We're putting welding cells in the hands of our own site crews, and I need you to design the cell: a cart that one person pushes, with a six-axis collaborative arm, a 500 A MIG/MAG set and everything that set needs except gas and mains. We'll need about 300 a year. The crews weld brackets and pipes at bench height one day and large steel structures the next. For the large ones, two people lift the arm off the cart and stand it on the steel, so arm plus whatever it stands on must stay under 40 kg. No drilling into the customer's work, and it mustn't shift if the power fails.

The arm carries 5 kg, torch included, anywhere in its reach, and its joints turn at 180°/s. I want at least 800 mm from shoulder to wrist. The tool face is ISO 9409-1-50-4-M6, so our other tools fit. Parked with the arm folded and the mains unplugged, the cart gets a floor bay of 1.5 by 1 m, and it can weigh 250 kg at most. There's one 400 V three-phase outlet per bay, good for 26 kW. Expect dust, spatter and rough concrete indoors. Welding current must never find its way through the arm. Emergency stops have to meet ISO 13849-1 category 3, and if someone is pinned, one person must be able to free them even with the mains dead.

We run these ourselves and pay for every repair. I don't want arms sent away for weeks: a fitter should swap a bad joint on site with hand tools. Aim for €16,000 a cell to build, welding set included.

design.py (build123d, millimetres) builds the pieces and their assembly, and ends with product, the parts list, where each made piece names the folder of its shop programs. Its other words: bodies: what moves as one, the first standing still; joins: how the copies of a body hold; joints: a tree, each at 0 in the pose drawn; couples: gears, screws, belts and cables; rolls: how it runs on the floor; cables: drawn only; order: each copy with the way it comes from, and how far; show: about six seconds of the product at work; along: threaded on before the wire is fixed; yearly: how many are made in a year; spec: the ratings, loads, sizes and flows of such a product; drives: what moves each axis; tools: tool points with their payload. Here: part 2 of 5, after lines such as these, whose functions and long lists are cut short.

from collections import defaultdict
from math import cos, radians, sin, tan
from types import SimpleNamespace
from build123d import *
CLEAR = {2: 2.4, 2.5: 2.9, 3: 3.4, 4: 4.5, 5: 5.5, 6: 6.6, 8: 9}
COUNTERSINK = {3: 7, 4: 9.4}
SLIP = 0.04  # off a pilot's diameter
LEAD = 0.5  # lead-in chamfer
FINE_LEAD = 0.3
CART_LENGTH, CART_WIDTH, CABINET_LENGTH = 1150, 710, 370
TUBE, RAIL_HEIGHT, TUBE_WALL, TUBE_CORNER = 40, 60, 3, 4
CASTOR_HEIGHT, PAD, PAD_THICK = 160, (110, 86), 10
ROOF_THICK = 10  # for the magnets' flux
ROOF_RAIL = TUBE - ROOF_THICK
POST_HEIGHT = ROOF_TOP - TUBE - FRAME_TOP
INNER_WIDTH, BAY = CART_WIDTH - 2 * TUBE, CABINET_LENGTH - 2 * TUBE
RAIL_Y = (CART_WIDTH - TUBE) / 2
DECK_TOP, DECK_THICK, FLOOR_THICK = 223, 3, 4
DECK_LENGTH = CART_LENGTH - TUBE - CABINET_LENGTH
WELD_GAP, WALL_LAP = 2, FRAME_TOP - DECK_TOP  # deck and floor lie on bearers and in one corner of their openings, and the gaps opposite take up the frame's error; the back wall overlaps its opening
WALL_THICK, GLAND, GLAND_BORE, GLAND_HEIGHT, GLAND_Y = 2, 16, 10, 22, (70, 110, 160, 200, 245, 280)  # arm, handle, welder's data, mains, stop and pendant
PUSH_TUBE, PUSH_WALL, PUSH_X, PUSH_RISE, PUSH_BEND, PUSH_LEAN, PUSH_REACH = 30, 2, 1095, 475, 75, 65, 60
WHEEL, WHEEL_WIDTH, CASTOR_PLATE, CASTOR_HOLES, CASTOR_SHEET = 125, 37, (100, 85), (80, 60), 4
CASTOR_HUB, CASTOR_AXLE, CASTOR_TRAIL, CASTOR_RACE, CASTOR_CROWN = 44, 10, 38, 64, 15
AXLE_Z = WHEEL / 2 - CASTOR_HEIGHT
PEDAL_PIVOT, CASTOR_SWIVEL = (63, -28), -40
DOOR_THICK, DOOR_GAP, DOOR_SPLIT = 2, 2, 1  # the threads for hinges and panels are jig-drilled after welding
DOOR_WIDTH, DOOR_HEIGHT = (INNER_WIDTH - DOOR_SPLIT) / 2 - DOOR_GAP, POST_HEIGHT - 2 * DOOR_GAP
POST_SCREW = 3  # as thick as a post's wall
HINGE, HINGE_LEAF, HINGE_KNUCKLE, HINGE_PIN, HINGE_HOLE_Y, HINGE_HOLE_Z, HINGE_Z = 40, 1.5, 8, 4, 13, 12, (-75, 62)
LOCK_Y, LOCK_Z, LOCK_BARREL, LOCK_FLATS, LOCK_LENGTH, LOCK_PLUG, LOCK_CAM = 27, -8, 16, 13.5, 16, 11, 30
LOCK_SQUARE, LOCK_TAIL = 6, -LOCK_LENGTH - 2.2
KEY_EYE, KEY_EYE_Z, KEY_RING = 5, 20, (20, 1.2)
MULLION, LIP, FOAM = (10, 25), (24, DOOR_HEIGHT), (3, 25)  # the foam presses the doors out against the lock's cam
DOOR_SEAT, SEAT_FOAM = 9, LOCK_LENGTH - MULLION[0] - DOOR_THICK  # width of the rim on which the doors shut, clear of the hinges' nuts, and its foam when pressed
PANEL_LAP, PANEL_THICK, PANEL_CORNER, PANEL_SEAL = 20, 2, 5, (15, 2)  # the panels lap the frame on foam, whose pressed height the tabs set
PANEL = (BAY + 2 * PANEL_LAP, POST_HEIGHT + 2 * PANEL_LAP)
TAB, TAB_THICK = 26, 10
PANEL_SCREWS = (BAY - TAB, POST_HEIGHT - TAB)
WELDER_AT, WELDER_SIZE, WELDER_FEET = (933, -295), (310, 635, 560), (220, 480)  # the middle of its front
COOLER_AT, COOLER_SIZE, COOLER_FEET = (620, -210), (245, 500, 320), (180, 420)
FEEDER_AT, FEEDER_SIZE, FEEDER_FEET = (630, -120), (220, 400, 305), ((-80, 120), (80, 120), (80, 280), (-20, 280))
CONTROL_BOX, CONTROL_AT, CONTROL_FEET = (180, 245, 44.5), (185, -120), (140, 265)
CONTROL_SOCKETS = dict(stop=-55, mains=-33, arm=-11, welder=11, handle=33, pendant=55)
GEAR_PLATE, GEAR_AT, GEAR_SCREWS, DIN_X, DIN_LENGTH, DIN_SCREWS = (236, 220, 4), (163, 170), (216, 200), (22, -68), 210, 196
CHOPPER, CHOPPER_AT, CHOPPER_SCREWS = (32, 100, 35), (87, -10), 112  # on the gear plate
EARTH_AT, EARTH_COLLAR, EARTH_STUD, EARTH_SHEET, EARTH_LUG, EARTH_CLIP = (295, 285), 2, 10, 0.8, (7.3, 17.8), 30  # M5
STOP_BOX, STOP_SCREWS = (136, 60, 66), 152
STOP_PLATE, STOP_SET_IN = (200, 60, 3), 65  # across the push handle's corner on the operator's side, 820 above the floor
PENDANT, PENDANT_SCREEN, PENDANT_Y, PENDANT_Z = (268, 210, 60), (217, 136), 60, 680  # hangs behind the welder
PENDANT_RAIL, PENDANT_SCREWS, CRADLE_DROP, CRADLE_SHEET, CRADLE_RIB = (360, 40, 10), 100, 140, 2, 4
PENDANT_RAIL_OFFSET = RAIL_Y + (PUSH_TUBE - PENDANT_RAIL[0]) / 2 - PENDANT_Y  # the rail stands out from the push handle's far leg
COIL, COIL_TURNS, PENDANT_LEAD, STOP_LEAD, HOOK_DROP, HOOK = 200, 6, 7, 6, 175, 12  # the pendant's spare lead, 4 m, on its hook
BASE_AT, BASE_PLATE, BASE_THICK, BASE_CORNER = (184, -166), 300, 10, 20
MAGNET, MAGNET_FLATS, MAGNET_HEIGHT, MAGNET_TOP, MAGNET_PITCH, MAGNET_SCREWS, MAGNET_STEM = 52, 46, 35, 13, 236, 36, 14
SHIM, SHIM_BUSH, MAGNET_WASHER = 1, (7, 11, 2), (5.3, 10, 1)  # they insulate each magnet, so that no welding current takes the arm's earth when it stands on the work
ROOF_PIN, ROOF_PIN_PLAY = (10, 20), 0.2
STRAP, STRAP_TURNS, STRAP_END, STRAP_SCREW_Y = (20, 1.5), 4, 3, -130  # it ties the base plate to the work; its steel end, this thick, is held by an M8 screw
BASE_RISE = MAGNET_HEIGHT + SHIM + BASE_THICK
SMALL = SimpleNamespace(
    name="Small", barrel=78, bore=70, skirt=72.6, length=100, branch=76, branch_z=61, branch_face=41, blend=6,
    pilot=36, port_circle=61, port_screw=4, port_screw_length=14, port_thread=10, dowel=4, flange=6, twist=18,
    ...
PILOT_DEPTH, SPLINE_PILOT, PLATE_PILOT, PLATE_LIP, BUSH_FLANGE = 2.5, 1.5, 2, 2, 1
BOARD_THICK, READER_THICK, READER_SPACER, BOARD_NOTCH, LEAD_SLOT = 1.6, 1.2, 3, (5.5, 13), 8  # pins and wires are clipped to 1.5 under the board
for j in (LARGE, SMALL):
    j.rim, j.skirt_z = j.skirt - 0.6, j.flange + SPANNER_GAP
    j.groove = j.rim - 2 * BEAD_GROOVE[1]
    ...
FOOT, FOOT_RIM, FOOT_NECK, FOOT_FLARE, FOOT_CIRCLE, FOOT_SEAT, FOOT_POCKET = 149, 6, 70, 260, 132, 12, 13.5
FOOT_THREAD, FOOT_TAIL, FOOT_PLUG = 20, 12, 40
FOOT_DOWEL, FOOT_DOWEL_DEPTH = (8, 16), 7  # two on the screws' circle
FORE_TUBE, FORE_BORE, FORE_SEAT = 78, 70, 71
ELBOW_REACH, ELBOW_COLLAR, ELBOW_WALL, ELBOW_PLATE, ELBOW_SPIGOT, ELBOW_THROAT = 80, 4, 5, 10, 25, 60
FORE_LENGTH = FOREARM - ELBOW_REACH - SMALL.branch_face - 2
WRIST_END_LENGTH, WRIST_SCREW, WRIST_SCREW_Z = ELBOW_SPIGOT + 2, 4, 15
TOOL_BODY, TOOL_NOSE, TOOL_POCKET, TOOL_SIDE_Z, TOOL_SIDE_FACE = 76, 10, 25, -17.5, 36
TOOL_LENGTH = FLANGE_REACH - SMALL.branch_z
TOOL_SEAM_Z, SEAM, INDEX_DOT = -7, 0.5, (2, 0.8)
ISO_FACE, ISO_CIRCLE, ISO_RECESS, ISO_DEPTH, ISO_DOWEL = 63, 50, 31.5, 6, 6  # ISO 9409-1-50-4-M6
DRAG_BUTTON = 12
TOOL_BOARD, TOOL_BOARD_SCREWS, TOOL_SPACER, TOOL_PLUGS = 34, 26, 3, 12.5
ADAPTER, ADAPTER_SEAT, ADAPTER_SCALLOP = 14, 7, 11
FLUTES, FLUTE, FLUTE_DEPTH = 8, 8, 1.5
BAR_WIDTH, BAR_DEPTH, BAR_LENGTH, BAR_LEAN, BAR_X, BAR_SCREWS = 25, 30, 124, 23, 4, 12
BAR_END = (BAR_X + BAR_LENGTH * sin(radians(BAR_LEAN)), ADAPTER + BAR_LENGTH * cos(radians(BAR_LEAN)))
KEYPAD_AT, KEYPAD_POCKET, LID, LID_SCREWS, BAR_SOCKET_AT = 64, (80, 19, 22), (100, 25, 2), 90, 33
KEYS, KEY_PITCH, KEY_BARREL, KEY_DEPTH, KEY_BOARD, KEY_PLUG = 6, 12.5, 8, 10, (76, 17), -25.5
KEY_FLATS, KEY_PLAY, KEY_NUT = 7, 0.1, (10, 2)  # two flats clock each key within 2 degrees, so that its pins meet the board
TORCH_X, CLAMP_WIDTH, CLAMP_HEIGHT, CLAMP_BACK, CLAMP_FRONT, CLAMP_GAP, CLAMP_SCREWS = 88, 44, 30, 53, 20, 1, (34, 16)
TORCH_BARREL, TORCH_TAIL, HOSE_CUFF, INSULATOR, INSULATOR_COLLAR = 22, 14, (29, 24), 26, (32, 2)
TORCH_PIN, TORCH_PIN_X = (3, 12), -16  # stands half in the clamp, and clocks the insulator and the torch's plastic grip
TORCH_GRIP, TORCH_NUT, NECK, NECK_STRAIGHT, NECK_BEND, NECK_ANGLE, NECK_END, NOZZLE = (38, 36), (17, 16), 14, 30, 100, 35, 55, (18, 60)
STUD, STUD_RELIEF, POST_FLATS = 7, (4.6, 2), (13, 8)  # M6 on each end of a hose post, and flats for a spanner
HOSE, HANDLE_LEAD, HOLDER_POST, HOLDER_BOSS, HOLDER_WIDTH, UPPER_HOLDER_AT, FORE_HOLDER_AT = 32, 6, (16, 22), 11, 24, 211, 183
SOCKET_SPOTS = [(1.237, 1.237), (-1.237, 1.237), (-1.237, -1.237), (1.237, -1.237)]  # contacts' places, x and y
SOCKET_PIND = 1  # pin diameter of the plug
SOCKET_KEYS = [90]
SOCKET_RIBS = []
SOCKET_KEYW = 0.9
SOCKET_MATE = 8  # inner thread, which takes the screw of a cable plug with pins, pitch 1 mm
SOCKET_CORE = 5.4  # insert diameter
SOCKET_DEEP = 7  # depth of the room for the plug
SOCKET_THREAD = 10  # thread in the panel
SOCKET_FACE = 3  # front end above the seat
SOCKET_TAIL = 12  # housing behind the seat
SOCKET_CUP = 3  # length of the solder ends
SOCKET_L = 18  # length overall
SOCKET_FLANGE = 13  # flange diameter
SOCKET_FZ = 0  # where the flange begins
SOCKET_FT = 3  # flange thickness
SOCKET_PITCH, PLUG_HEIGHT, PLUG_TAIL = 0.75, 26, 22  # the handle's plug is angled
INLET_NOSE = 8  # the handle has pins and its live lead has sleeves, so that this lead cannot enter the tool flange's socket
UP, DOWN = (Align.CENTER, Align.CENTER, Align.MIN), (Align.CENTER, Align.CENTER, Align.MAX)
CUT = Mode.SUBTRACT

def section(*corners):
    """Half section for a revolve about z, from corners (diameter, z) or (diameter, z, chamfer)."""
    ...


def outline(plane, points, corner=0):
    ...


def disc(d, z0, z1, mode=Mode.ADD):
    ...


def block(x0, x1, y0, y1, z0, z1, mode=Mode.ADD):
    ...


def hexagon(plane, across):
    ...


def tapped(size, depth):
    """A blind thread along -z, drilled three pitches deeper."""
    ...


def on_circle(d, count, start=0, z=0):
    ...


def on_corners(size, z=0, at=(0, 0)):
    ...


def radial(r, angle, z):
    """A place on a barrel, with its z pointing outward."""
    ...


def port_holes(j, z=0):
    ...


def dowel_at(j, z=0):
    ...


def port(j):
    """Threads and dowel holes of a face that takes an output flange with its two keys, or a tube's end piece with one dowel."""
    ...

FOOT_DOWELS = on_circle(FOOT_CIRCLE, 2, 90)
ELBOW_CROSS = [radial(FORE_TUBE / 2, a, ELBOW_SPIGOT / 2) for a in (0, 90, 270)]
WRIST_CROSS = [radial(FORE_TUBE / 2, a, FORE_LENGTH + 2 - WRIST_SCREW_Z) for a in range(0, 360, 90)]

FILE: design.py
def fore_tube_section():
    seat, top = ELBOW_SPIGOT + 1, FORE_LENGTH
    return section((FORE_SEAT, 0, LEAD), (FORE_TUBE, 0, FINE_LEAD), (FORE_TUBE, top, FINE_LEAD), (FORE_SEAT, top, LEAD), (FORE_SEAT, top - seat), (FORE_BORE, top - seat - 1), (FORE_BORE, seat + 1), (FORE_SEAT, seat))


def make_forearm_tube():
    with BuildPart() as tube:
        revolve(fore_tube_section(), Axis.Z)
        for size, cross in ((3, ELBOW_CROSS), (WRIST_SCREW, WRIST_CROSS)):
            with Locations(*cross):
                CounterSinkHole(CLEAR[size] / 2, COUNTERSINK[size] / 2, 8, 90)
    return tube.part


def wrist_end_section():
    j = SMALL
    return section((j.pilot - 5, -PILOT_DEPTH, 1), (j.pilot - SLIP, -PILOT_DEPTH, LEAD), (j.pilot - SLIP, 0), (FORE_TUBE, 0, 1), (FORE_TUBE, 2), (FORE_SEAT - SLIP, 2),
                   (FORE_SEAT - SLIP, WRIST_END_LENGTH, LEAD), (48, WRIST_END_LENGTH, LEAD), (48, j.flange), (j.pilot - 5, j.flange, 1))


def make_wrist_end_piece():
    with BuildPart() as end:
        revolve(wrist_end_section(), Axis.Z)
        with Locations(*port_holes(SMALL, WRIST_END_LENGTH)):
            CounterBoreHole(CLEAR[SMALL.port_screw] / 2, 4, WRIST_END_LENGTH - SMALL.flange)
        with Locations(dowel_at(SMALL)):
            disc(SMALL.dowel + 0.1, 0, SMALL.dowel, CUT)
        with Locations(*[radial(FORE_TUBE / 2, a, WRIST_SCREW_Z) for a in range(0, 360, 90)]):
            disc(WRIST_SCREW, -18, 0, CUT)
    return end.part


def tool_flange_section():
    face = -TOOL_LENGTH
    return section((0, face + ISO_DEPTH), (ISO_RECESS, face + ISO_DEPTH), (ISO_RECESS, face, LEAD), (ISO_FACE, face, LEAD), (ISO_FACE, face + TOOL_NOSE), (TOOL_BODY, face + TOOL_NOSE, 1.5),
                   (TOOL_BODY, 0, LEAD), (SMALL.pilot, 0, LEAD), (SMALL.pilot, -TOOL_POCKET), (0, -TOOL_POCKET))


TOOL_SOCKET, TOOL_BUTTON = (radial(TOOL_SIDE_FACE, a, TOOL_SIDE_Z) for a in (0, 90))


def make_tool_flange():
    with BuildPart() as flange:
        revolve(tool_flange_section(), Axis.Z)
        revolve(section((TOOL_BODY - 2 * SEAM, TOOL_SEAM_Z), (TOOL_BODY, TOOL_SEAM_Z), (TOOL_BODY, TOOL_SEAM_Z + SEAM), (TOOL_BODY - 2 * SEAM, TOOL_SEAM_Z + SEAM)), Axis.Z, mode=CUT)
        port(SMALL)
        with Locations(*[Pos(p) * Rot(180, 0, 0) for p in on_circle(ISO_CIRCLE, 4, 0, -TOOL_LENGTH)]):
            tapped(6, 9)
        with Locations(*on_circle(ISO_CIRCLE, 1, 45, -TOOL_LENGTH)):
            disc(ISO_DOWEL, 0, 7, CUT)
        with Locations(*on_circle(TOOL_BOARD_SCREWS, 2, 135, -TOOL_POCKET)):
            tapped(2, 5)
        for place, thread in ((TOOL_SOCKET, SOCKET_THREAD), (TOOL_BUTTON, DRAG_BUTTON)):  # M10 x 0.75 and M12 x 1, spot-faced
            with Locations(place):
                disc(16, 0, 5, CUT)
                disc(thread, -22, 0, CUT)
    return flange.part


def make_tool_board():
    with BuildPart() as board:
        disc(TOOL_BOARD, 0, BOARD_THICK)
        with Locations(*on_circle(TOOL_BOARD_SCREWS, 2, 135)):
            Hole(1.1)
    return board.part


# ---- Programming handle
def adapter_section():
    return section((0, -4), (ISO_RECESS - SLIP, -4, LEAD), (ISO_RECESS - SLIP, 0), (ISO_FACE, 0, LEAD), (ISO_FACE, ADAPTER, 1), (0, ADAPTER))


def bar_screws(x, z):
    return [(x, side * BAR_SCREWS / 2, z) for side in (-1, 1)]


def make_handle_adapter():
    with BuildPart() as adapter:
        revolve(adapter_section(), Axis.Z)
        with BuildSketch(Plane.XY.offset(ADAPTER_SEAT)):
            with PolarLocations(ISO_CIRCLE / 2 + 6, 4, 45):
                SlotCenterToCenter(12, ADAPTER_SCALLOP)
        extrude(amount=ADAPTER, mode=CUT)
        with Locations(*on_circle(ISO_FACE + FLUTE - 2 * FLUTE_DEPTH, FLUTES, 180 / FLUTES)):
            disc(FLUTE, 0, ADAPTER, CUT)
        with Locations(*on_circle(ISO_CIRCLE, 4, 45)):
            Hole(CLEAR[6] / 2)
        with Locations((ISO_CIRCLE / 2, 0)):
            Hole((ISO_DOWEL + 0.1) / 2)
        with Locations(*bar_screws(BAR_X, 0)):
            Hole(CLEAR[5] / 2)
            disc(9, -4, 4, CUT)
    return adapter.part


# The bar runs along its own x, and its keys face its own z.
BAR = Pos(BAR_X, 0, ADAPTER) * Rot(0, BAR_LEAN, 0) * Location(Plane((0, 0, 0), x_dir=(0, 0, 1), z_dir=(1, 0, 0)))
BAR_THREADS = [BAR.inverse() * Pos(p) * Rot(180, 0, 0) for p in bar_screws(BAR_X, ADAPTER)] + [BAR.inverse() * Pos(p) for p in bar_screws(*BAR_END)]
INLET_LOCK = Pos(BAR_SOCKET_AT, BAR_WIDTH / 2, -KEYPAD_POCKET[2] / 2) * Rot(-90, 0, 0)  # a set screw keeps the inlet from turning
KEY_X = [(k - (KEYS - 1) / 2) * KEY_PITCH for k in range(KEYS)]


def bar_outline():
    slant = BAR_DEPTH / 2 * tan(radians(BAR_LEAN))
    return [(-slant, -BAR_DEPTH / 2), (BAR_LENGTH - slant, -BAR_DEPTH / 2), (BAR_LENGTH + slant, BAR_DEPTH / 2), (slant, BAR_DEPTH / 2)]


def make_handle_bar():
    with BuildPart() as bar:
        extrude(outline(Plane.XZ, bar_outline()), BAR_WIDTH / 2, both=True)
        with BuildSketch(Plane((KEYPAD_AT, 0, BAR_DEPTH / 2))):
            RectangleRounded(*KEYPAD_POCKET[:2], 4.5)
        extrude(amount=-KEYPAD_POCKET[2], mode=CUT)
        with Locations(*[(KEYPAD_AT + side * LID_SCREWS / 2, 0, BAR_DEPTH / 2) for side in (-1, 1)]):
            tapped(3, 7)
        with Locations(*BAR_THREADS):
            tapped(5, 11)
        with Locations((BAR_SOCKET_AT, 0)):  # M10 x 0.75
            disc(SOCKET_THREAD, -BAR_DEPTH, 0, CUT)
        with Locations(INLET_LOCK):
            disc(3, -BAR_WIDTH / 2, 0, CUT)
    return bar.part


def key_outline(play=0):
    with BuildSketch() as sketch:
        Circle((KEY_BARREL + play) / 2)
        Rectangle(2 * KEY_BARREL, KEY_FLATS + play, mode=Mode.INTERSECT)
    return sketch.sketch


def make_keypad_lid():
    with BuildPart() as lid:
        hole = key_outline(KEY_PLAY)
        with BuildSketch():
            RectangleRounded(*LID[:2], 3)
            with Locations(*[(x, 0) for x in KEY_X]):
                add(hole, mode=CUT)
            with GridLocations(LID_SCREWS, 0, 2, 1):
                Circle(CLEAR[3] / 2, mode=CUT)
        extrude(amount=LID[2])
    return lid.part


def make_keypad_board():
    with BuildPart() as board:
        with BuildSketch():
            RectangleRounded(*KEY_BOARD, 4)
        extrude(amount=BOARD_THICK)
    return board.part


def make_torch_clamp():
    with BuildPart() as clamp:
        block(-CLAMP_BACK, -CLAMP_GAP / 2, -CLAMP_WIDTH / 2, CLAMP_WIDTH / 2, 0, CLAMP_HEIGHT)
        chamfer(clamp.edges().filter_by(Axis.Z).group_by(Axis.X)[0], 8)
        disc(INSULATOR, 0, CLAMP_HEIGHT, CUT)
        with Locations(*bar_screws(BAR_END[0] - TORCH_X, CLAMP_HEIGHT)):
            CounterBoreHole(CLEAR[5] / 2, 4.5, 10)
        with Locations(*clamp_screws(-CLAMP_GAP / 2)):
            tapped(4, 10)
        with Locations((TORCH_PIN_X, 0, CLAMP_HEIGHT)):
            disc(TORCH_PIN[0], -TORCH_PIN[1] / 2, 0, CUT)
    return clamp.part


def clamp_screws(x):
    return [Pos(x, y, z) * Rot(0, 90, 0) for y, z, _ in on_corners(CLAMP_SCREWS, at=(0, CLAMP_HEIGHT / 2))]


def make_torch_clamp_cap():
    with BuildPart() as cap:
        block(CLAMP_GAP / 2, CLAMP_FRONT, -CLAMP_WIDTH / 2, CLAMP_WIDTH / 2, 0, CLAMP_HEIGHT)
        disc(INSULATOR, 0, CLAMP_HEIGHT, CUT)
        with Locations(*clamp_screws(CLAMP_FRONT)):
            CounterBoreHole(CLEAR[4] / 2, 3.75, 8)
    return cap.part


def insulator_section():
    collar, thick = INSULATOR_COLLAR
    return section((TORCH_BARREL, 0, FINE_LEAD), (INSULATOR, 0, FINE_LEAD), (INSULATOR, CLAMP_HEIGHT), (collar, CLAMP_HEIGHT), (collar, CLAMP_HEIGHT + thick), (TORCH_BARREL, CLAMP_HEIGHT + thick))


def make_torch_insulator():
    with BuildPart() as bush:
        revolve(insulator_section(), Axis.Z)
        block(-1.25, 1.25, 0, INSULATOR, 0, 2 * CLAMP_HEIGHT, CUT)  # slit, so that the clamp closes it on the torch
        with BuildSketch(Plane((TORCH_PIN_X - 2, 0, CLAMP_HEIGHT))):
            SlotCenterToCenter(4, TORCH_PIN[0])
        extrude(amount=INSULATOR_COLLAR[1], mode=CUT)
    return bush.part


def post_section(relief=True):
    (d, length), (root, width) = HOLDER_POST, STUD_RELIEF
    half = [(6, -STUD, 0.7), *([(6, -width), (root, -width), (root, 0)] if relief else [(6, 0)]), (d, 0, LEAD)]
    return section((0, -STUD), *half, *[(c[0], length - c[1], *c[2:]) for c in reversed(half)], (0, length + STUD))


def make_hose_post():
    with BuildPart() as post:
        revolve(post_section(), Axis.Z)
        (d, length), (across, high) = HOLDER_POST, POST_FLATS
        for side in (-1, 1):
            block(side * across / 2, side * d, -d, d, length - high, length, CUT)
    return post.part


# ---- Torch and hose holders, bought
GRIP_Z = CLAMP_HEIGHT + INSULATOR_COLLAR[1]
NECK_Z = GRIP_Z + TORCH_GRIP[1] + TORCH_NUT[1]
NECK_TIP = Pos(-NECK_BEND, 0, NECK_Z + NECK_STRAIGHT) * Rot(0, -NECK_ANGLE, 0) * Pos(NECK_BEND, 0, NECK_END)


def make_torch_body():
    with BuildPart() as body:
        top = GRIP_Z + TORCH_GRIP[1]
        revolve(section((5, -TORCH_TAIL), (TORCH_BARREL, -TORCH_TAIL, 1), (TORCH_BARREL, GRIP_Z), (TORCH_GRIP[0], GRIP_Z, 1), (TORCH_GRIP[0] - 2, top - 9), (TORCH_BARREL, top), (5, top)), Axis.Z)
        with Locations((TORCH_PIN_X, 0, CLAMP_HEIGHT)):
            disc(TORCH_PIN[0] + SLIP, 0, TORCH_PIN[1] / 2 + 1, CUT)
    return body.part


def make_hose_cuff():
    with BuildPart() as cuff:
        d, length = HOSE_CUFF
        revolve(section((5, -length), (d, -length, 1), (d, -2, 1), (TORCH_BARREL, -2), (TORCH_BARREL, -TORCH_TAIL), (5, -TORCH_TAIL)), Axis.Z)
    return cuff.part


def make_torch_nut():
    with BuildPart() as nut:
        revolve(section((5, NECK_Z - TORCH_NUT[1]), (TORCH_NUT[0], NECK_Z - TORCH_NUT[1]), (TORCH_NUT[0], NECK_Z, 1), (5, NECK_Z)), Axis.Z)
    return nut.part


def make_torch_neck():
    with BuildPart() as neck:
        with BuildLine(Plane.XZ):
            Line((0, NECK_Z), (0, NECK_Z + NECK_STRAIGHT))
            bend = CenterArc((-NECK_BEND, NECK_Z + NECK_STRAIGHT), NECK_BEND, 0, NECK_ANGLE)
            Line(bend @ 1, bend @ 1 + (bend % 1) * NECK_END)
        with BuildSketch(Plane.XY.offset(NECK_Z)):
            Circle(NECK / 2)
            Circle(2.5, mode=CUT)
        sweep()
    return neck.part


def make_torch_nozzle():
    with BuildPart() as nozzle:
        d, length = NOZZLE
        revolve(section((NECK, 6), (d, 6, 1), (d, length - 16), (d - 3, length), (d - 5, length), (NECK, length - 16)), Axis.Z)
        with Locations((0, 0, 10), (0, 0, 14)):  # rolled rings
            Torus(d / 2, 0.6, mode=CUT)
    return nozzle.part


def make_nozzle_seat():
    with BuildPart() as seat:
        revolve(section((NECK, -14), (NECK + 2, -14, LEAD), (NECK + 2, -8), (NECK + 4, -8, LEAD), (NECK + 4, -3, LEAD), (NECK + 2, -3), (NECK + 2, 6), (NECK, 6)), Axis.Z)
    return seat.part


def make_contact_tip():
    with BuildPart() as tip:
        revolve(section((5, 0), (NECK, 0), (NECK, 16), (9, 18), (9, 32), (6, 34), (6, NOZZLE[1] - 1, 1), (1.3, NOZZLE[1] - 1), (1.3, 30), (5, 28)), Axis.Z)
        with Locations(radial(0, 0, 23)):  # gas holes of the diffuser
            Cylinder(1.2, NECK, mode=CUT)
    return tip.part


def make_clamp_liner(d):
    with BuildPart() as liner:
        revolve(section((d, -HOLDER_WIDTH / 2), (d + 5, -HOLDER_WIDTH / 2, 1), (d + 5, HOLDER_WIDTH / 2, 1), (d, HOLDER_WIDTH / 2)), Axis.Z)
    return liner.part


def make_band_clamp(d, nut_side=-1):
    """nut_side: 1 where the T-bolt points the same way as the boss."""
    with BuildPart() as band:
        r = d / 2
        disc(d + 6.6, -6, 6)
        with Locations(radial(r, 0, 0)):
            disc(HOLDER_POST[0], 0, HOLDER_BOSS)
            disc(6, 3.5, HOLDER_BOSS, CUT)
        with Locations((-11, r + 8), (11, r + 8)):  # trunnions of the T-bolt
            disc(10, -8, 8)
            block(-2, 2, -12, 0, -6, 6)
        with Locations(Pos(0, r + 9, 0) * Rot(0, 90, 0)):
            disc(5, 32 * nut_side, -18 * nut_side)
        disc(d + 5, -HOLDER_WIDTH, HOLDER_WIDTH, CUT)
    return band.part


def make_clamp_nut():
    with BuildPart() as nut:
        with BuildSketch():
            SlotOverall(22, 10)
            Circle(2.5, mode=CUT)
        extrude(amount=8)
    return nut.part


# ---- Cart
def box_tube(length, height=TUBE, mitred=False):
    """A length of tube along x, about its middle; mitres leave its -y side the long one."""
    with BuildPart() as tube:
        with BuildSketch(Plane.YZ):
            RectangleRounded(TUBE, height, TUBE_CORNER)
            RectangleRounded(TUBE - 2 * TUBE_WALL, height - 2 * TUBE_WALL, TUBE_CORNER - TUBE_WALL, mode=CUT)
        extrude(amount=length / 2, both=True)
        for side in (-1, 1) if mitred else ():
            split(bisect_by=Plane((side * (length - TUBE) / 2, 0, 0), z_dir=(-side, -1, 0)))
    return tube.part


def make_side_rail():
    return box_tube(CART_LENGTH, RAIL_HEIGHT, True)


def make_end_rail():
    return box_tube(CART_WIDTH, RAIL_HEIGHT, True)


def make_cross_rail():
    return box_tube(INNER_WIDTH, RAIL_HEIGHT)


def make_deck_bearer():
    return box_tube(INNER_WIDTH)


def make_roof_cross_rail():
    return box_tube(CART_WIDTH, ROOF_RAIL, True)


def make_roof_side_rail():
    return box_tube(CABINET_LENGTH, ROOF_RAIL, True)


def make_rear_post():
    return box_tube(POST_HEIGHT)


HINGE_HOLES = [z + side * HINGE_HOLE_Z for z in HINGE_Z for side in (-1, 1)]
HINGE_Y = INNER_WIDTH / 2 - DOOR_GAP / 2
POST_HOLE = RAIL_Y - HINGE_Y - HINGE_HOLE_Y


def make_door_post(side):
    """side: the sign of its y in the cart. Its z faces the front."""
    tube = box_tube(POST_HEIGHT)
    with BuildPart() as post:
        add(tube)
        with Locations(*[(z, -side * POST_HOLE) for z in HINGE_HOLES]):
            disc(POST_SCREW, 0, TUBE, CUT)
    return post.part


def plate(size, thick, holes=(), corner=0):
    """A flat rectangle about its middle, with holes (diameter, places)."""
    with BuildPart() as flat:
        with BuildSketch():
            RectangleRounded(*size, corner) if corner else Rectangle(*size)
            for d, places in holes:
                with Locations(*[p[:2] for p in places]):
                    Circle(d / 2, mode=CUT)
        extrude(amount=thick)
    return flat.part


ROOF_PINS = [(BASE_AT[0] + side * (MAGNET_PITCH - x) / 2, BASE_AT[1] + side * (MAGNET_PITCH - y) / 2) for side in (-1, 1)
             for x, y in ((MAGNET_FLATS + ROOF_PIN[0] + 2 * ROOF_PIN_PLAY, 0), (0, MAGNET + ROOF_PIN[0] + 2 * ROOF_PIN_PLAY))]


def make_roof():
    return plate((CABINET_LENGTH, CART_WIDTH), ROOF_THICK, [(ROOF_PIN[0], [(x - CABINET_LENGTH / 2, y) for x, y in ROOF_PINS])], TUBE_CORNER)


DECK_X, FLOOR_X, PLATES_Y = CABINET_LENGTH + (DECK_LENGTH - WELD_GAP) / 2, (CABINET_LENGTH - WELD_GAP) / 2, -WELD_GAP / 2
WELDER_BOLTS = on_corners(WELDER_FEET, at=(0, WELDER_SIZE[1] / 2))
COOLER_BOLTS = on_corners(COOLER_FEET, at=(0, COOLER_SIZE[1] / 2))
FEEDER_BOLTS = [(x, y, 0) for x, y in FEEDER_FEET]
DECK_HOLES = [(at[0] + x - DECK_X, at[1] + y - PLATES_Y, 0) for at, bolts in ((WELDER_AT, WELDER_BOLTS), (COOLER_AT, COOLER_BOLTS)) for x, y, _ in bolts]
FLOOR_HOLES = [(x - FLOOR_X, y - PLATES_Y, 0) for x, y, _ in on_corners(CONTROL_FEET, at=CONTROL_AT) + on_corners(GEAR_SCREWS, at=GEAR_AT)]
DIN_HOLES = [(0, side * DIN_SCREWS / 2, 0) for side in (-1, 1)]
GEAR_THREADS = [(x, y, 0) for x in DIN_X for _, y, _ in DIN_HOLES] + [(CHOPPER_AT[0], CHOPPER_AT[1] + side * CHOPPER_SCREWS / 2, 0) for side in (-1, 1)]


def let_in(*opening):
    return [side - WELD_GAP for side in opening]


def make_deck():
    return plate(let_in(DECK_LENGTH, INNER_WIDTH), DECK_THICK, [(CLEAR[8], DECK_HOLES)])


def make_cabinet_floor():
    rail_screws = [(GEAR_AT[0] + x - FLOOR_X, GEAR_AT[1] + y - PLATES_Y) for x, y, _ in GEAR_THREADS]  # room for their tips
    return plate(let_in(BAY, INNER_WIDTH), FLOOR_THICK, [(4, FLOOR_HOLES), (6, rail_screws)])


def make_floor_sealant():
    """Fills the two weld gaps beside the cabinet floor."""
    x, y = [side / 2 for side in let_in(BAY, INNER_WIDTH)]
    with BuildPart() as bead:
        block(x, x + WELD_GAP, -y, y + WELD_GAP, 0, FLOOR_THICK)
        block(-x, x, y, y + WELD_GAP, 0, FLOOR_THICK)
    return bead.part


def make_back_wall():
    size, notch = (INNER_WIDTH + 2 * WALL_LAP, POST_HEIGHT + 2 * WALL_LAP), WALL_LAP + WELD_GAP
    sheet = plate(size, WALL_THICK, [(GLAND + 0.3, [(y, 0) for y in GLAND_Y])])
    with BuildPart() as wall:
        add(sheet)
        with Locations(*on_corners(size)[:2]):  # round the side rails
            Box(2 * notch, 2 * notch, WALL_THICK, align=UP, mode=CUT)
    return wall.part


def make_castor_pad():
    return plate(PAD, PAD_THICK, [(8, on_corners(CASTOR_HOLES))], 4)


def make_panel_tab():
    return plate((TAB, TAB), TAB_THICK, [(5, [(0, 0)])])


def make_gear_plate():
    return plate(GEAR_PLATE[:2], GEAR_PLATE[2], [(CLEAR[4], on_corners(GEAR_SCREWS)), (4, GEAR_THREADS)], 4)


def make_door_lip():
    return plate(LIP, DOOR_THICK, corner=2)


def make_mullion():
    with BuildPart() as bar:
        Box(*MULLION, POST_HEIGHT)
    return bar.part


def door_rim(thick):
    """Three sides of a door's opening; the mullion is the fourth, at -x."""
    w, h = (INNER_WIDTH - MULLION[1]) / 4, POST_HEIGHT / 2
    with BuildPart() as rim:
        block(-w, w, -h, h, 0, thick)
        block(-2 * w, w - DOOR_SEAT, DOOR_SEAT - h, h - DOOR_SEAT, 0, thick, CUT)
    return rim.part


def make_door_seat():
    return door_rim(DOOR_THICK)


def make_seat_foam():
    return door_rim(SEAT_FOAM)


DOOR_Y = (DOOR_WIDTH + DOOR_SPLIT) / 2


def door_leaf(side):
    """Seen from the front, with x to the right; side: the sign of its y in the cart."""
    return plate((DOOR_WIDTH, DOOR_HEIGHT), DOOR_THICK, [(CLEAR[POST_SCREW], [(-side * (HINGE_Y - HINGE_HOLE_Y - DOOR_Y), z) for z in HINGE_HOLES])], 3)


def make_left_door():
    return door_leaf(1)


def make_right_door():
    leaf = door_leaf(-1)
    with BuildPart() as door:
        add(leaf)
        with BuildSketch(Plane((LOCK_Y - DOOR_Y, LOCK_Z, 0))):
            Circle(LOCK_BARREL / 2 + 0.15)
            Rectangle(2 * LOCK_BARREL, LOCK_FLATS + 0.3, mode=Mode.INTERSECT)
        extrude(amount=DOOR_THICK, mode=CUT)
    return door.part


def make_side_panel():
    return plate(PANEL, PANEL_THICK, [(CLEAR[5], on_corners(PANEL_SCREWS))], PANEL_CORNER)


def make_panel_seal():
    width, thick = PANEL_SEAL
    flat = plate(PANEL, thick, corner=PANEL_CORNER)
    with BuildPart() as seal:
        add(flat)
        Box(PANEL[0] - 2 * width, PANEL[1] - 2 * width, thick, align=UP, mode=CUT)
    return seal.part


PUSH_KNEE = Vector(0, 0, PUSH_RISE + PUSH_BEND * tan(radians(PUSH_LEAN / 2)))
PUSH_GRIP = PUSH_KNEE + Vector(sin(radians(PUSH_LEAN)), 0, cos(radians(PUSH_LEAN))) * (PUSH_KNEE.Z - PUSH_RISE + PUSH_REACH + PUSH_BEND)


def make_push_handle():
    knee, grip, side = PUSH_KNEE, PUSH_GRIP, Vector(0, RAIL_Y, 0)
    with BuildPart() as handle:
        with BuildLine():
            FilletPolyline(-side, knee - side, grip - side, grip + side, knee + side, side, radius=PUSH_BEND)
        with BuildSketch(Plane(-side)):
            Circle(PUSH_TUBE / 2)
            Circle(PUSH_TUBE / 2 - PUSH_WALL, mode=CUT)
        sweep()
    return handle.part


def make_stop_plate():
    return plate(STOP_PLATE[:2], STOP_PLATE[2], [(POST_SCREW, on_circle(STOP_SCREWS, 2))], 25)


def make_pendant_rail():
    return plate(PENDANT_RAIL[:2], PENDANT_RAIL[2], [(5, [(x - PENDANT_RAIL_OFFSET, 0) for x, _, _ in on_circle(PENDANT_SCREWS, 2)])], 4)


MAGNETS = [Pos(p) * Rot(0, 0, 90) for p in on_corners((MAGNET_PITCH, MAGNET_PITCH))]
MAGNET_HOLES = [tuple((place * Pos(p)).position) for place in MAGNETS for p in on_circle(MAGNET_SCREWS, 2)]


def make_base_plate():
    holes = [(8, [*on_circle(FOOT_CIRCLE, 4, 45), (0, STRAP_SCREW_Y)]), (FOOT_DOWEL[0], FOOT_DOWELS), (SHIM_BUSH[0], MAGNET_HOLES), (MAGNET_STEM + 2, [tuple(m.position) for m in MAGNETS])]
    return plate((BASE_PLATE, BASE_PLATE), BASE_THICK, holes, BASE_CORNER)


def make_magnet_shim():
    with BuildPart() as shim:
        with BuildSketch():
            Circle(MAGNET / 2)
            Rectangle(2 * MAGNET, MAGNET_FLATS, mode=Mode.INTERSECT)
            Circle(MAGNET_STEM / 2 + 1, mode=CUT)
            with Locations(*on_circle(MAGNET_SCREWS, 2)):
                Circle(CLEAR[5] / 2, mode=CUT)
        extrude(amount=SHIM)
    return shim.part


# ---- Cart fittings, bought
def make_base_strap():
    """Parked: its steel end lies on the base plate, whose top is z = 0, and the rest is rolled up round the foot."""
    (width, thick), inner = STRAP, FOOT + 1
    w = width / 2
    with BuildPart() as strap:
        disc(inner + 2 * STRAP_TURNS * thick, 0, width)
        disc(inner, 0, width, CUT)
        block(-w, w, STRAP_SCREW_Y - w, -inner / 2 - thick, 0, STRAP_END)
        block(-w - 4, w + 4, -116, -90, 0, 8)  # buckle
        with Locations((0, STRAP_SCREW_Y)):
            disc(CLEAR[8], 0, width, CUT)
    return strap.part


def make_magnet():
    with BuildPart() as body:
        disc(MAGNET, 0, MAGNET_HEIGHT - MAGNET_TOP)
        block(-MAGNET, MAGNET, -MAGNET_FLATS / 2, MAGNET_FLATS / 2, 0, MAGNET_HEIGHT, Mode.INTERSECT)
    return body.part


def make_magnet_head():
    with BuildPart() as head:
        disc(MAGNET, MAGNET_HEIGHT - MAGNET_TOP, MAGNET_HEIGHT)
        block(-MAGNET, MAGNET, -MAGNET_FLATS / 2, MAGNET_FLATS / 2, 0, MAGNET_HEIGHT, Mode.INTERSECT)
        disc(MAGNET_STEM + 0.1, MAGNET_HEIGHT - 10, MAGNET_HEIGHT, CUT)
        with Locations(*on_circle(MAGNET_SCREWS, 2)):
            disc(5, MAGNET_HEIGHT - 10, MAGNET_HEIGHT, CUT)
    return head.part


def make_magnet_knob():
    z = BASE_RISE + 1
    with BuildPart() as knob:
        with Locations(Pos(0, 0, z + 21) * Rot(0, 90, 0)):  # a bow stands across the wings
            Torus(14, 3)
        split(bisect_by=Plane.XY.offset(z + 20))
        with BuildSketch(Plane.XY.offset(z + 15)):
            SlotOverall(46, 14)
            SlotOverall(37, 9, rotation=90)
        extrude(amount=8)
        revolve(section((0, MAGNET_HEIGHT - 10), (MAGNET_STEM, MAGNET_HEIGHT - 10), (MAGNET_STEM, z), (24, z), (24, z + 4), (18, z + 7), (18, z + 13), (22, z + 16), (22, z + 25, 2), (0, z + 25)), Axis.Z)
    return knob.part


def make_insulating_bush():
    d, collar, thick = SHIM_BUSH
    with BuildPart() as bush:
        revolve(section((5.1, 0.5 - BASE_THICK), (d - SLIP, 0.5 - BASE_THICK, FINE_LEAD), (d - SLIP, 0), (collar, 0), (collar, thick), (5.1, thick)), Axis.Z)
    return bush.part


def castor_legs(top, trail):
    for side in (-1, 1):
        plane = Plane.XZ.offset(side * (CASTOR_HUB + CASTOR_SHEET) / 2)
        heel = [(PEDAL_PIVOT[0] + 7, PEDAL_PIVOT[1] - 3), (PEDAL_PIVOT[0] + 5, PEDAL_PIVOT[1] + 6)] if trail else []
        toe = 15 if trail else 25
        extrude(outline(plane, [(-28, top), (trail - toe, AXLE_Z - 8), (trail - toe + 8, AXLE_Z - 16), (trail + toe - 8, AXLE_Z - 16), (trail + toe, AXLE_Z - 8), *heel, (28, top)]), CASTOR_SHEET / 2, both=True)
        extrude(hexagon(Plane((trail, side * (CASTOR_HUB / 2 + CASTOR_SHEET), AXLE_Z), z_dir=(0, side, 0)), 16), 6)
    with Locations(Pos(trail, 0, AXLE_Z) * Rot(90, 0, 0)):
        Cylinder(CASTOR_AXLE / 2, CASTOR_HUB)


def castor_plate():
    return Pos(0, 0, -CASTOR_SHEET) * plate(CASTOR_PLATE, CASTOR_SHEET, [(CLEAR[8], on_corners(CASTOR_HOLES))], 8)


def make_fixed_castor():
    top = castor_plate()
    with BuildPart() as bracket:
        add(top)
        castor_legs(-CASTOR_SHEET, 0)
    return bracket.part


def make_swivel_plate():
    top = castor_plate()
    with BuildPart() as seat:
        add(top)
        under = -CASTOR_CROWN - CASTOR_SHEET - 0.1
        revolve(section((0, -CASTOR_SHEET), (46, -CASTOR_SHEET), (CASTOR_RACE - 4, -9), (12, -9), (12, under), (18, under), (14, under - 3), (0, under - 3)), Axis.Z)
    return seat.part


def make_swivel_fork():
    with BuildPart() as fork:
        castor_legs(-CASTOR_CROWN, CASTOR_TRAIL)
        revolve(section((12.2, -9.1), (CASTOR_RACE, -9.1, 2), (CASTOR_RACE, -CASTOR_CROWN - CASTOR_SHEET), (12.2, -CASTOR_CROWN - CASTOR_SHEET)), Axis.Z)
        with Locations(Pos(PEDAL_PIVOT[0], 0, PEDAL_PIVOT[1]) * Rot(90, 0, 0)):
            Cylinder(2.5, CASTOR_HUB)
    return fork.part

def make_brake_pedal():
    with BuildPart() as pedal:
        x, z = PEDAL_PIVOT
        extrude(outline(Plane.XZ, [(x, z - 3), (x + 24, z - 3), (x + 60, z + 8), (x + 60, z + 11), (x + 24, z), (x, z + 3)]), CASTOR_HUB / 2 - 0.3, both=True)
        with Locations(Pos(x, 0, z) * Rot(90, 0, 0)):
            Cylinder(4.5, CASTOR_HUB - 0.6)
            Cylinder(2.6, CASTOR_HUB, mode=CUT)
    return pedal.part


def make_wheel():
    with BuildPart() as wheel:
        disc(WHEEL, -WHEEL_WIDTH / 2, WHEEL_WIDTH / 2)
        fillet(wheel.edges().filter_by(GeomType.CIRCLE), 8)
        for side in (-1, 1):
            disc(0.76 * WHEEL, side * (WHEEL_WIDTH / 2 - 2), side * WHEEL_WIDTH, CUT)
            disc(0.64 * WHEEL, side * 8, side * WHEEL_WIDTH, CUT)
        Cylinder(14, CASTOR_HUB - 0.4)
        Hole(CASTOR_AXLE / 2 + 0.1)
    return wheel.part


def hinge_leaf(side):
    """The pin lies along z, and the leaves lie on the plane x = half a knuckle."""
    r = HINGE_KNUCKLE / 2
    block(r - HINGE_LEAF, r, 0, side * (HINGE / 2 + 1), -HINGE / 2, HINGE / 2)
    Cylinder(r - 0.1, HINGE)
    with Locations(*[Pos(0, side * HINGE_HOLE_Y, z) * Rot(0, 90, 0) for z in (-HINGE_HOLE_Z, HINGE_HOLE_Z)]):
        disc(CLEAR[POST_SCREW], 0, r, CUT)


def make_hinge_frame_leaf():
    with BuildPart() as leaf:
        hinge_leaf(1)
        Box(2 * HINGE_KNUCKLE, HINGE_KNUCKLE + 1, HINGE / 2 + 0.2, mode=CUT)
        Cylinder(HINGE_PIN / 2, HINGE)
    return leaf.part


def make_hinge_door_leaf():
    with BuildPart() as leaf:
        hinge_leaf(-1)
        with Locations((0, 0, HINGE / 2), (0, 0, -HINGE / 2)):
            Box(2 * HINGE_KNUCKLE, HINGE_KNUCKLE + 1, HINGE / 2, mode=CUT)
        Cylinder(HINGE_PIN / 2 + 0.05, HINGE, mode=CUT)
    return leaf.part


def make_lock_barrel():
    with BuildPart() as barrel:
        disc(LOCK_BARREL, -LOCK_LENGTH, 0)
        Box(LOCK_BARREL, LOCK_FLATS, 2 * LOCK_LENGTH, mode=Mode.INTERSECT)
        revolve(section((0, 0), (20, 0), (20, 4, 1.5), (0, 4)), Axis.Z)
        Hole(LOCK_PLUG / 2 + 0.05)
    return barrel.part


def make_lock_plug():
    with BuildPart() as plug:
        disc(LOCK_PLUG, LOCK_TAIL + 2, 4)
        block(-LOCK_SQUARE / 2, LOCK_SQUARE / 2, -LOCK_SQUARE / 2, LOCK_SQUARE / 2, LOCK_TAIL, 0)
        disc(4, LOCK_TAIL, LOCK_TAIL + 5.5, CUT)
        block(-1, 1, -3.25, 3.25, -12, 4, CUT)
    return plug.part


def make_lock_cam():
    with BuildPart() as cam:
        with BuildSketch(Plane((3 - LOCK_CAM / 2, 0, LOCK_TAIL))):
            RectangleRounded(LOCK_CAM + 6, 13, 4)
        extrude(amount=2)
        for side in (-1, 1):  # ramps draw the door in against its foam
            ramp = outline(Plane.YZ.offset(-LOCK_PLUG), [(side * 2.5, LOCK_TAIL + 2), (side * 6.5, LOCK_TAIL + 0.6), (side * 6.5, LOCK_TAIL + 2)])
            extrude(ramp, LOCK_CAM, dir=(-1, 0, 0), mode=CUT)
        Box(LOCK_SQUARE, LOCK_SQUARE, 3 * LOCK_LENGTH, mode=CUT)
    return cam.part


def make_lock_nut():
    with BuildPart() as nut:
        extrude(hexagon(Plane.XY.offset(-DOOR_THICK), 19), -2.5)
        Hole(LOCK_BARREL / 2)
    return nut.part


def make_lock_key():
    with BuildPart() as key:
        with BuildSketch(Plane.YZ):
            Rectangle(6.5, 24)
            with Locations((0, 15)):
                Circle(10)
            with Locations((0, KEY_EYE_Z)):
                Circle(KEY_EYE / 2, mode=CUT)
        extrude(amount=1, both=True)
    return key.part


def make_key_ring():
    with BuildPart() as ring:
        Torus(KEY_RING[0] / 2, KEY_RING[1] / 2)
    return ring.part


def make_hinge_nut():
    with BuildPart() as nut:  # ISO 10511
        extrude(hexagon(Plane.XY, 5.5), 2.4)
        revolve(section((0, 2.4), (5.2, 2.4), (4.4, 4), (0, 4)), Axis.Z)
        Hole(POST_SCREW / 2)
    return nut.part


def make_door_foam():
    with BuildPart() as strip:
        Box(*FOAM, LIP[1])
    return strip.part


def make_gland():
    with BuildPart() as gland:
        revolve(section((0, -8), (GLAND, -8, LEAD), (GLAND, 12), (GLAND + 2, 12), (GLAND + 2, GLAND_HEIGHT, 3), (0, GLAND_HEIGHT)), Axis.Z)
        for z, height in ((0, 5), (6.5, 8)):
            extrude(hexagon(Plane.XY.offset(z), GLAND + 3), height)
        Hole(GLAND_BORE / 2)
    return gland.part


def make_gland_nut():
    with BuildPart() as nut:
        extrude(hexagon(Plane.XY.offset(-WALL_THICK), GLAND + 6), -5)
        Hole(GLAND / 2)
    return nut.part


# ---- Controls, bought
def make_control_box():
    ears = plate((CONTROL_BOX[0], CONTROL_FEET[1] + 16), 2, [(CLEAR[4], on_corners(CONTROL_FEET))], 4)
    with BuildPart() as box:
        Box(*CONTROL_BOX, align=UP)
        fillet(box.edges().filter_by(Axis.Y).group_by(Axis.Z)[-1], 3)
        add(ears)
        with Locations(*[Pos(x, CONTROL_BOX[1] / 2, 24) * Rot(-90, 0, 0) for x in CONTROL_SOCKETS.values()]):
            disc(20, 0, 14)
    return box.part


def make_din_rail():
    with BuildPart() as rail:  # EN 60715, 35 x 7.5
        half = [(13.5, 0), (13.5, 6.5), (17.5, 6.5), (17.5, 7.5), (12.5, 7.5), (12.5, 1)]
        extrude(outline(Plane.XZ, half + [(-x, z) for x, z in reversed(half)]), DIN_LENGTH / 2, both=True)
        with Locations(*DIN_HOLES):
            Hole(CLEAR[4] / 2)
    return rail.part


def make_rail_module(width):
    with BuildPart() as module:  # DIN 43880
        half = [(17.5, 7.5), (17.5, 6.5), (17, 6.5), (17.5, 4), (42, 4), (42, 50), (22, 50), (22, 72)]
        extrude(outline(Plane.XZ, half + [(-x, z) for x, z in reversed(half)]), width / 2, both=True)
    return module.part


def make_brake_chopper():
    ears = plate((CHOPPER[0], CHOPPER_SCREWS + 12), 2, [(CLEAR[4], on_circle(CHOPPER_SCREWS, 2, 90))], 3)
    with BuildPart() as chopper:
        Box(*CHOPPER, align=UP)
        with Locations((0, -10, CHOPPER[2])), GridLocations(6, 0, 5, 1):  # fins over its resistor
            Box(3, CHOPPER[1] - 20, 16, mode=CUT)
        add(ears)
    return chopper.part


def make_lead_clip():
    with BuildPart() as clip:
        Box(12, 12, 1.5, align=UP)
        Box(5, 6, EARTH_COLLAR + 5, align=UP)
        with Locations(Pos(0, 0, EARTH_COLLAR + 2) * Rot(0, 90, 0)):
            Cylinder(1.5, 12, mode=CUT)
    return clip.part


def make_cable_tie(d, lead):
    """Round a tube on the z axis and a lead beside it on x."""
    with BuildPart() as tie:
        with BuildSketch():
            for grown, mode in ((1, Mode.ADD), (0, CUT)):
                r, small, x, slope = d / 2 + grown, lead / 2 + grown, (d + lead) / 2, (d - lead) / (d + lead)
                flank = [(r * slope, r * (1 - slope ** 2) ** 0.5), (x + small * slope, small * (1 - slope ** 2) ** 0.5)]
                Circle(r, mode=mode)
                Polygon(*[(a, -b) for a, b in flank], *flank[::-1], align=None, mode=mode)
                with Locations((x, 0)):
                    Circle(small, mode=mode)
        extrude(amount=1.8, both=True)
        block(-d / 2 - 4.5, -d / 2 - 0.3, -3, 3, -3, 3)
    return tie.part


def make_earth_stud():
    with BuildPart() as stud:
        revolve(section((0, 0), (11, 0), (11, EARTH_COLLAR), (5, EARTH_COLLAR), (5, EARTH_STUD, LEAD), (0, EARTH_STUD)), Axis.Z)
    return stud.part


def make_earth_lug():
    start, end = EARTH_LUG
    with BuildPart() as lug:
        disc(9.5, 0, EARTH_SHEET)
        block(0, start + 2, -1.5, 1.5, 0, EARTH_SHEET)
        Hole(2.65)
        with Locations(Pos(0, 0, 2) * Rot(0, 90, 0)):
            disc(4.9, start, end)
            disc(3.2, start + 3, end, CUT)
    return lug.part


def make_earth_nut():
    with BuildPart() as nut:  # DIN 6923
        revolve(section((0, 0), (11.8, 0), (11.8, 1), (7.5, 2), (0, 2)), Axis.Z)
        extrude(hexagon(Plane.XY, 8), 5)
        Hole(2.5)
    return nut.part


def make_button_box():
    ears = plate((STOP_SCREWS + 14, 30), 3, [(CLEAR[POST_SCREW], on_circle(STOP_SCREWS, 2))], 4)
    with BuildPart() as box:
        Box(STOP_BOX[0], STOP_BOX[1], 40, align=UP)
        fillet(box.edges().filter_by(Axis.Z), 8)
        add(ears)
        with Locations(*[(x, 0) for x in (5, 27, 49)]):  # start, reset and the brake release
            disc(16, 40, 43)
        with Locations(Pos(49, 0, 51) * Rot(0, 90, 0)):  # the release's key, which stays in its switch
            Cylinder(10, 2.5)
    return box.part


def make_stop_button():
    with BuildPart() as button:
        revolve(section((0, 40), (22, 40), (22, 54), (40, 54), (40, STOP_BOX[2], 5), (0, STOP_BOX[2])), Axis.Z)
    return button.part


def make_pendant():
    w, h, thick = PENDANT
    with BuildPart() as case:
        with BuildSketch():
            RectangleRounded(w, h, 20)
        extrude(amount=thick)
        fillet(case.edges().filter_by(Plane.XY), 5)
        with Locations((0, -15, thick)):
            Box(*[side + 3 for side in PENDANT_SCREEN], 6, mode=CUT)
        with Locations(radial(w / 2, 180, thick / 2)):  # the lead's sleeve
            Cone(9, 5, 30, align=UP)
    return case.part


def make_pendant_screen():
    return plate(PENDANT_SCREEN, 2)


def make_enabling_switch():
    return plate((70, 22), 6, corner=8)


def make_pendant_cradle():
    w, front = PENDANT[0] / 2 + CRADLE_SHEET + 0.2, PENDANT[2] + CRADLE_RIB + 2 * CRADLE_SHEET + 0.2
    with BuildPart() as cradle:
        block(-w, w, -CRADLE_DROP - CRADLE_SHEET, 20 - CRADLE_DROP, 0, front)
        with Locations((w - 10, 0), (10 - w, 0)):  # cheeks
            block(-10, 10, -CRADLE_DROP, 70 - CRADLE_DROP, 0, front)
        block(CRADLE_SHEET - w, w - CRADLE_SHEET, -CRADLE_DROP, 0, CRADLE_SHEET, front - CRADLE_SHEET, CUT)
        block(-70, 70, -HOOK_DROP - HOOK, 15, 0, CRADLE_SHEET)
        with GridLocations(130, 0, 2, 1):  # ribs keep the pendant off the screws' heads
            block(-2, 2, -CRADLE_DROP, 15, 0, CRADLE_SHEET + CRADLE_RIB)
        with Locations((0, -HOOK_DROP)):
            disc(HOOK, 0, front)
            disc(3 * HOOK, front - CRADLE_SHEET, front)
        with Locations(*on_circle(PENDANT_SCREWS, 2)):
            Hole(CLEAR[5] / 2)
    return cradle.part


def make_foot_socket():
    with BuildPart() as socket:
        extrude(hexagon(Plane.XY, FOOT_THREAD + 2), 2)
        disc(FOOT_THREAD, -FOOT_TAIL, 0)
        disc(FOOT_THREAD - 1, 2, 11)
    return socket.part


def make_foot_plug():
    with BuildPart() as plug:
        d = FOOT_THREAD
        revolve(section((0, 11), (d - 1, 11), (d - 1, 2), (d + 3, 2), (d + 3, 16, 1), (d, 16), (d - 4, FOOT_PLUG), (0, FOOT_PLUG)), Axis.Z)
    return plug.part


def make_socket_shell():
    with BuildPart() as shell:
        with Locations((0, 0, -SOCKET_TAIL)):
            Cylinder(SOCKET_THREAD / 2, SOCKET_TAIL + SOCKET_FACE, align=(Align.CENTER, Align.CENTER, Align.MIN))
        with Locations((0, 0, SOCKET_FZ)):
            Cylinder(SOCKET_FLANGE / 2, SOCKET_FT, align=(Align.CENTER, Align.CENTER, Align.MIN))
        chamfer(shell.faces().sort_by(Axis.Z)[-1].edges(), 0.4)
        Cylinder(SOCKET_MATE / 2, 3 * SOCKET_L, mode=Mode.SUBTRACT)
    return shell.part


def make_socket_insert():
    with BuildPart() as insert:
        with Locations((0, 0, -SOCKET_TAIL)):
            Cylinder(SOCKET_MATE / 2 - 0.03, SOCKET_TAIL + SOCKET_FACE - SOCKET_DEEP, align=(Align.CENTER, Align.CENTER, Align.MIN))
            Cylinder(SOCKET_CORE / 2, SOCKET_TAIL + SOCKET_FACE - 0.5, align=(Align.CENTER, Align.CENTER, Align.MIN))
        for turn in SOCKET_KEYS:  # keyways of the coding
            with Locations(Location((0, 0, SOCKET_FACE), (0, 0, turn)) * Location((SOCKET_CORE / 2, 0, 0))):
                Box(0.7, SOCKET_KEYW, 2 * SOCKET_DEEP, mode=Mode.SUBTRACT)
        for turn in SOCKET_RIBS:  # coding B has a rib instead, so that no A plug enters
            with Locations(Location((0, 0, SOCKET_FACE - 0.5 - SOCKET_DEEP / 2), (0, 0, turn)) * Location((SOCKET_CORE / 2, 0, 0))):
                Box(1.2, SOCKET_KEYW, SOCKET_DEEP)
        with Locations(*SOCKET_SPOTS):
            Cylinder(SOCKET_PIND / 2 + 0.23, 3 * SOCKET_L, mode=Mode.SUBTRACT)
    return insert.part


def make_socket_contacts():
    with BuildPart() as contacts:
        with BuildSketch(Plane.XY.offset(-SOCKET_TAIL - SOCKET_CUP)):
            with Locations(*SOCKET_SPOTS):
                Circle(SOCKET_PIND / 2 + 0.2)
        extrude(amount=SOCKET_L - 0.8)
        for z, depth in ((SOCKET_FACE - 0.8, -SOCKET_DEEP), (-SOCKET_TAIL - SOCKET_CUP, SOCKET_CUP - 0.8)):  # for the plug's pins, and for the solder
            with BuildSketch(Plane.XY.offset(z)):
                with Locations(*SOCKET_SPOTS):
                    Circle(SOCKET_PIND / 2 + 0.02)
            extrude(amount=depth, mode=Mode.SUBTRACT)
    return contacts.part


def make_socket_cap():
    with BuildPart() as cap:
        revolve(section((0, SOCKET_FACE), (6, SOCKET_FACE), (6, -2), (SOCKET_MATE, -2), (SOCKET_MATE, SOCKET_FACE), (11, SOCKET_FACE), (11, SOCKET_FACE + 2.5, LEAD), (0, SOCKET_FACE + 2.5)), Axis.Z)
    return cap.part


def make_handle_inlet():
    top = SOCKET_FACE + INLET_NOSE
    with BuildPart() as inlet:
        revolve(section((0, -SOCKET_TAIL), (SOCKET_THREAD, -SOCKET_TAIL), (SOCKET_THREAD, 0), (SOCKET_FLANGE, 0), (SOCKET_FLANGE, SOCKET_FACE, FINE_LEAD), (SOCKET_MATE, SOCKET_FACE),
                        (SOCKET_MATE, top, FINE_LEAD), (SOCKET_CORE + 0.2, top), (SOCKET_CORE + 0.2, top - SOCKET_DEEP), (0, top - SOCKET_DEEP)), Axis.Z)
        with Locations(*SOCKET_SPOTS):
            disc(SOCKET_PIND, -SOCKET_TAIL - SOCKET_CUP, top - 1)
    return inlet.part


def make_handle_plug():
    nut, top = SOCKET_FACE + 2, SOCKET_FACE + INLET_NOSE
    with BuildPart() as plug:
        revolve(section((0, nut), (SOCKET_CORE, nut), (SOCKET_CORE, top), (SOCKET_MATE, top), (SOCKET_MATE, nut), (11, nut), (11, top + 3, FINE_LEAD), (10, top + 3),
                        (10, PLUG_HEIGHT + 6, 1.5), (0, PLUG_HEIGHT + 6)), Axis.Z)
        with Locations(*SOCKET_SPOTS):
            disc(SOCKET_PIND, nut, top, CUT)
        with Locations(radial(0, 0, PLUG_HEIGHT)):
            disc(8, 0, PLUG_TAIL)
    return plug.part


def make_push_button(barrel, depth):
    with BuildPart() as button:
        revolve(section((0, -depth), (barrel, -depth), (barrel, 0), (barrel + 2.5, 0), (barrel + 2.5, 1.5, LEAD), (barrel - 2, 1.5), (barrel - 2, 2.5, FINE_LEAD), (0, 2.5)), Axis.Z)
    return button.part


def make_key():
    button = make_push_button(KEY_BARREL, KEY_DEPTH)
    with BuildPart() as key:
        add(button)
        for side in (-1, 1):
            block(-KEY_BARREL, KEY_BARREL, side * KEY_FLATS / 2, side * KEY_BARREL, -KEY_DEPTH, 0, CUT)
    return key.part


def make_key_nut():
    with BuildPart() as nut:
        extrude(hexagon(Plane.XY, KEY_NUT[0]), -KEY_NUT[1])
        Hole(KEY_BARREL / 2)
    return nut.part


def make_spacer():
    with BuildPart() as spacer:
        disc(4, 0, TOOL_SPACER)
        Hole(1.1)
    return spacer.part


# ---- Welder, bought: its front stands on y = 0
WELDER_BASE, WELDER_BROW, WELDER_SLOPE, WELDER_GRIPS, WELDER_GRIP_Z = 110, 335, 25, (205, 588), 622
WELDER_PANEL = Pos(0, 0, WELDER_BROW + 25) * Rot(90 - WELDER_SLOPE, 0, 0) * Pos(0, 112, -8)
WELDER_SEAMS, WELDER_KEYS, WELDER_MODES = (178, 560), (-84, -54, -26, 11, 39, 71), {-84: 2, -54: 3, -24: 3, 7: 4}  # each key of the lower row, and the lamps that it steps through
WELDER_LAMPS = ((-70, 48), (-11, 48), (-11, 60), (52, 58), (70, 54), (70, 68))  # the displays' units, overheating and mains


def welder_skin():
    w, d, h = WELDER_SIZE
    with BuildPart() as skin:
        knee = WELDER_BROW + 25
        extrude(outline(Plane.YZ, [(0, 0), (d - 35, 0), (d, 40), (d, h), ((h - knee) * tan(radians(WELDER_SLOPE)), h), (0, knee)]), w / 2, both=True)
        chamfer([e for e in skin.edges() if abs(e.center().X) > w / 4 and e.center().Z > 1], 24)
    return skin.part


def welder_hood_line():
    w, d, h = WELDER_SIZE
    return outline(Plane.YZ, [(-1, WELDER_BROW), (25, WELDER_BROW), (125, 425), (155, 425), (190, 465), (d + 1, 465), (d + 1, h + 1), (-1, h + 1)])


def make_welder_base():
    skin, (w, d, h) = welder_skin(), WELDER_SIZE
    with BuildPart() as base:
        add(skin)
        split(bisect_by=Plane.XY.offset(WELDER_BASE), keep=Keep.BOTTOM)
        block(-122, 122, 0, 3, 16, 102, CUT)
        block(24, 116, 0, 14, 24, 96, CUT)
        for x, size in ((43, 18), (82, 36)):  # control and output sockets
            with Locations(Pos(x, 14, 61) * Rot(90, 0, 0)):
                disc(size, 0, 13)
                disc(0.4 * size, 0, 13, CUT)
        with Locations(*[Pos(side * w / 2, y, 38) * Rot(0, 90, 0) for side in (-1, 1) for y in (80, d - 80)]):  # pockets of the moulding's screws
            Cylinder(12, 10, mode=CUT)
        with Locations(*WELDER_BOLTS):
            disc(8, 0, 16, CUT)
    return base.part


def make_welder_case():
    skin, (w, d, h) = welder_skin(), WELDER_SIZE
    with BuildPart() as case:
        add(skin)
        split(bisect_by=Plane.XY.offset(WELDER_BASE))
        extrude(welder_hood_line(), w, both=True, mode=CUT)
        with Locations(Pos(0, 0, (WELDER_BASE + WELDER_BROW) / 2) * Rot(90, 0, 0)):
            Box(240, 206, 6, mode=CUT)
            with GridLocations(32, 28, 7, 7):  # grille
                Box(25, 21, 36, mode=CUT)
        with Locations(*[(side * w / 2, y) for side in (-1, 1) for y in (34, d - 34)]):  # seams between the side sheets and the end mouldings
            block(-1, 1, -0.5, 0.5, WELDER_BASE, h, CUT)
    return case.part


def make_welder_hood():
    skin, (w, d, h) = welder_skin(), WELDER_SIZE
    with BuildPart() as hood:
        add(skin)
        extrude(welder_hood_line(), w, both=True, mode=Mode.INTERSECT)
        with Locations(WELDER_PANEL):
            Box(206, 180, 20, align=UP, mode=CUT)
        for y in WELDER_SEAMS:  # between the end mouldings and the lid
            seam = [(-w / 2 - 1, 0), (1 - w / 2, 0), (1 - w / 2, h - 24.5), (24.5 - w / 2, h - 1), (w / 2 - 24.5, h - 1), (w / 2 - 1, h - 24.5), (w / 2 - 1, 0), (w / 2 + 1, 0), (w / 2 + 1, h), (-w / 2 - 1, h)]
            extrude(outline(Plane.XZ.offset(-y), seam), 0.75, both=True, mode=CUT)
        for side in (-1, 1):  # a sunk facet on each cheek
            extrude(outline(Plane.YZ.offset(side * w / 2), [(0, 350), (30, 350), (98, 470), (112, 520), (100, h), (0, h)]), 4, both=True, mode=CUT)
        z = WELDER_GRIP_Z
        arch = [(-125, h), (-72, h), (-62, z - 12), (62, z - 12), (72, h), (125, h), (92, z + 8), (62, z + 8), (62, z), (-62, z), (-62, z + 8), (-92, z + 8)]
        for y in WELDER_GRIPS:
            extrude(outline(Plane.XZ.offset(-y), arch), 22, both=True)
        fillet([e for e in hood.edges().filter_by(Axis.Y).group_by(Axis.Z)[-1] if abs(e.center().X) > w / 4], 18)
        with Locations(*[Pos(side * w / 2, 130, 470) * Rot(0, 90, 0) for side in (-1, 1)]):
            Cylinder(17, 10, mode=CUT)
    return hood.part


def make_mains_inlet():
    with BuildPart() as inlet:  # IEC 60309, three phases, neutral and earth
        block(-45, 45, -45, 45, 0, 4)
        revolve(section((62, 4), (70, 4), (70, 50, 1), (62, 50)), Axis.Z)
        with Locations(*on_circle(36, 5, -90)):
            disc(8, 4, 48)
    return inlet.part


def make_welder_grip():
    with BuildPart() as grip:
        Box(124, 44, 10, align=UP)
        fillet(grip.edges().filter_by(Axis.X).group_by(Axis.Z)[-1], 7)
    return grip.part
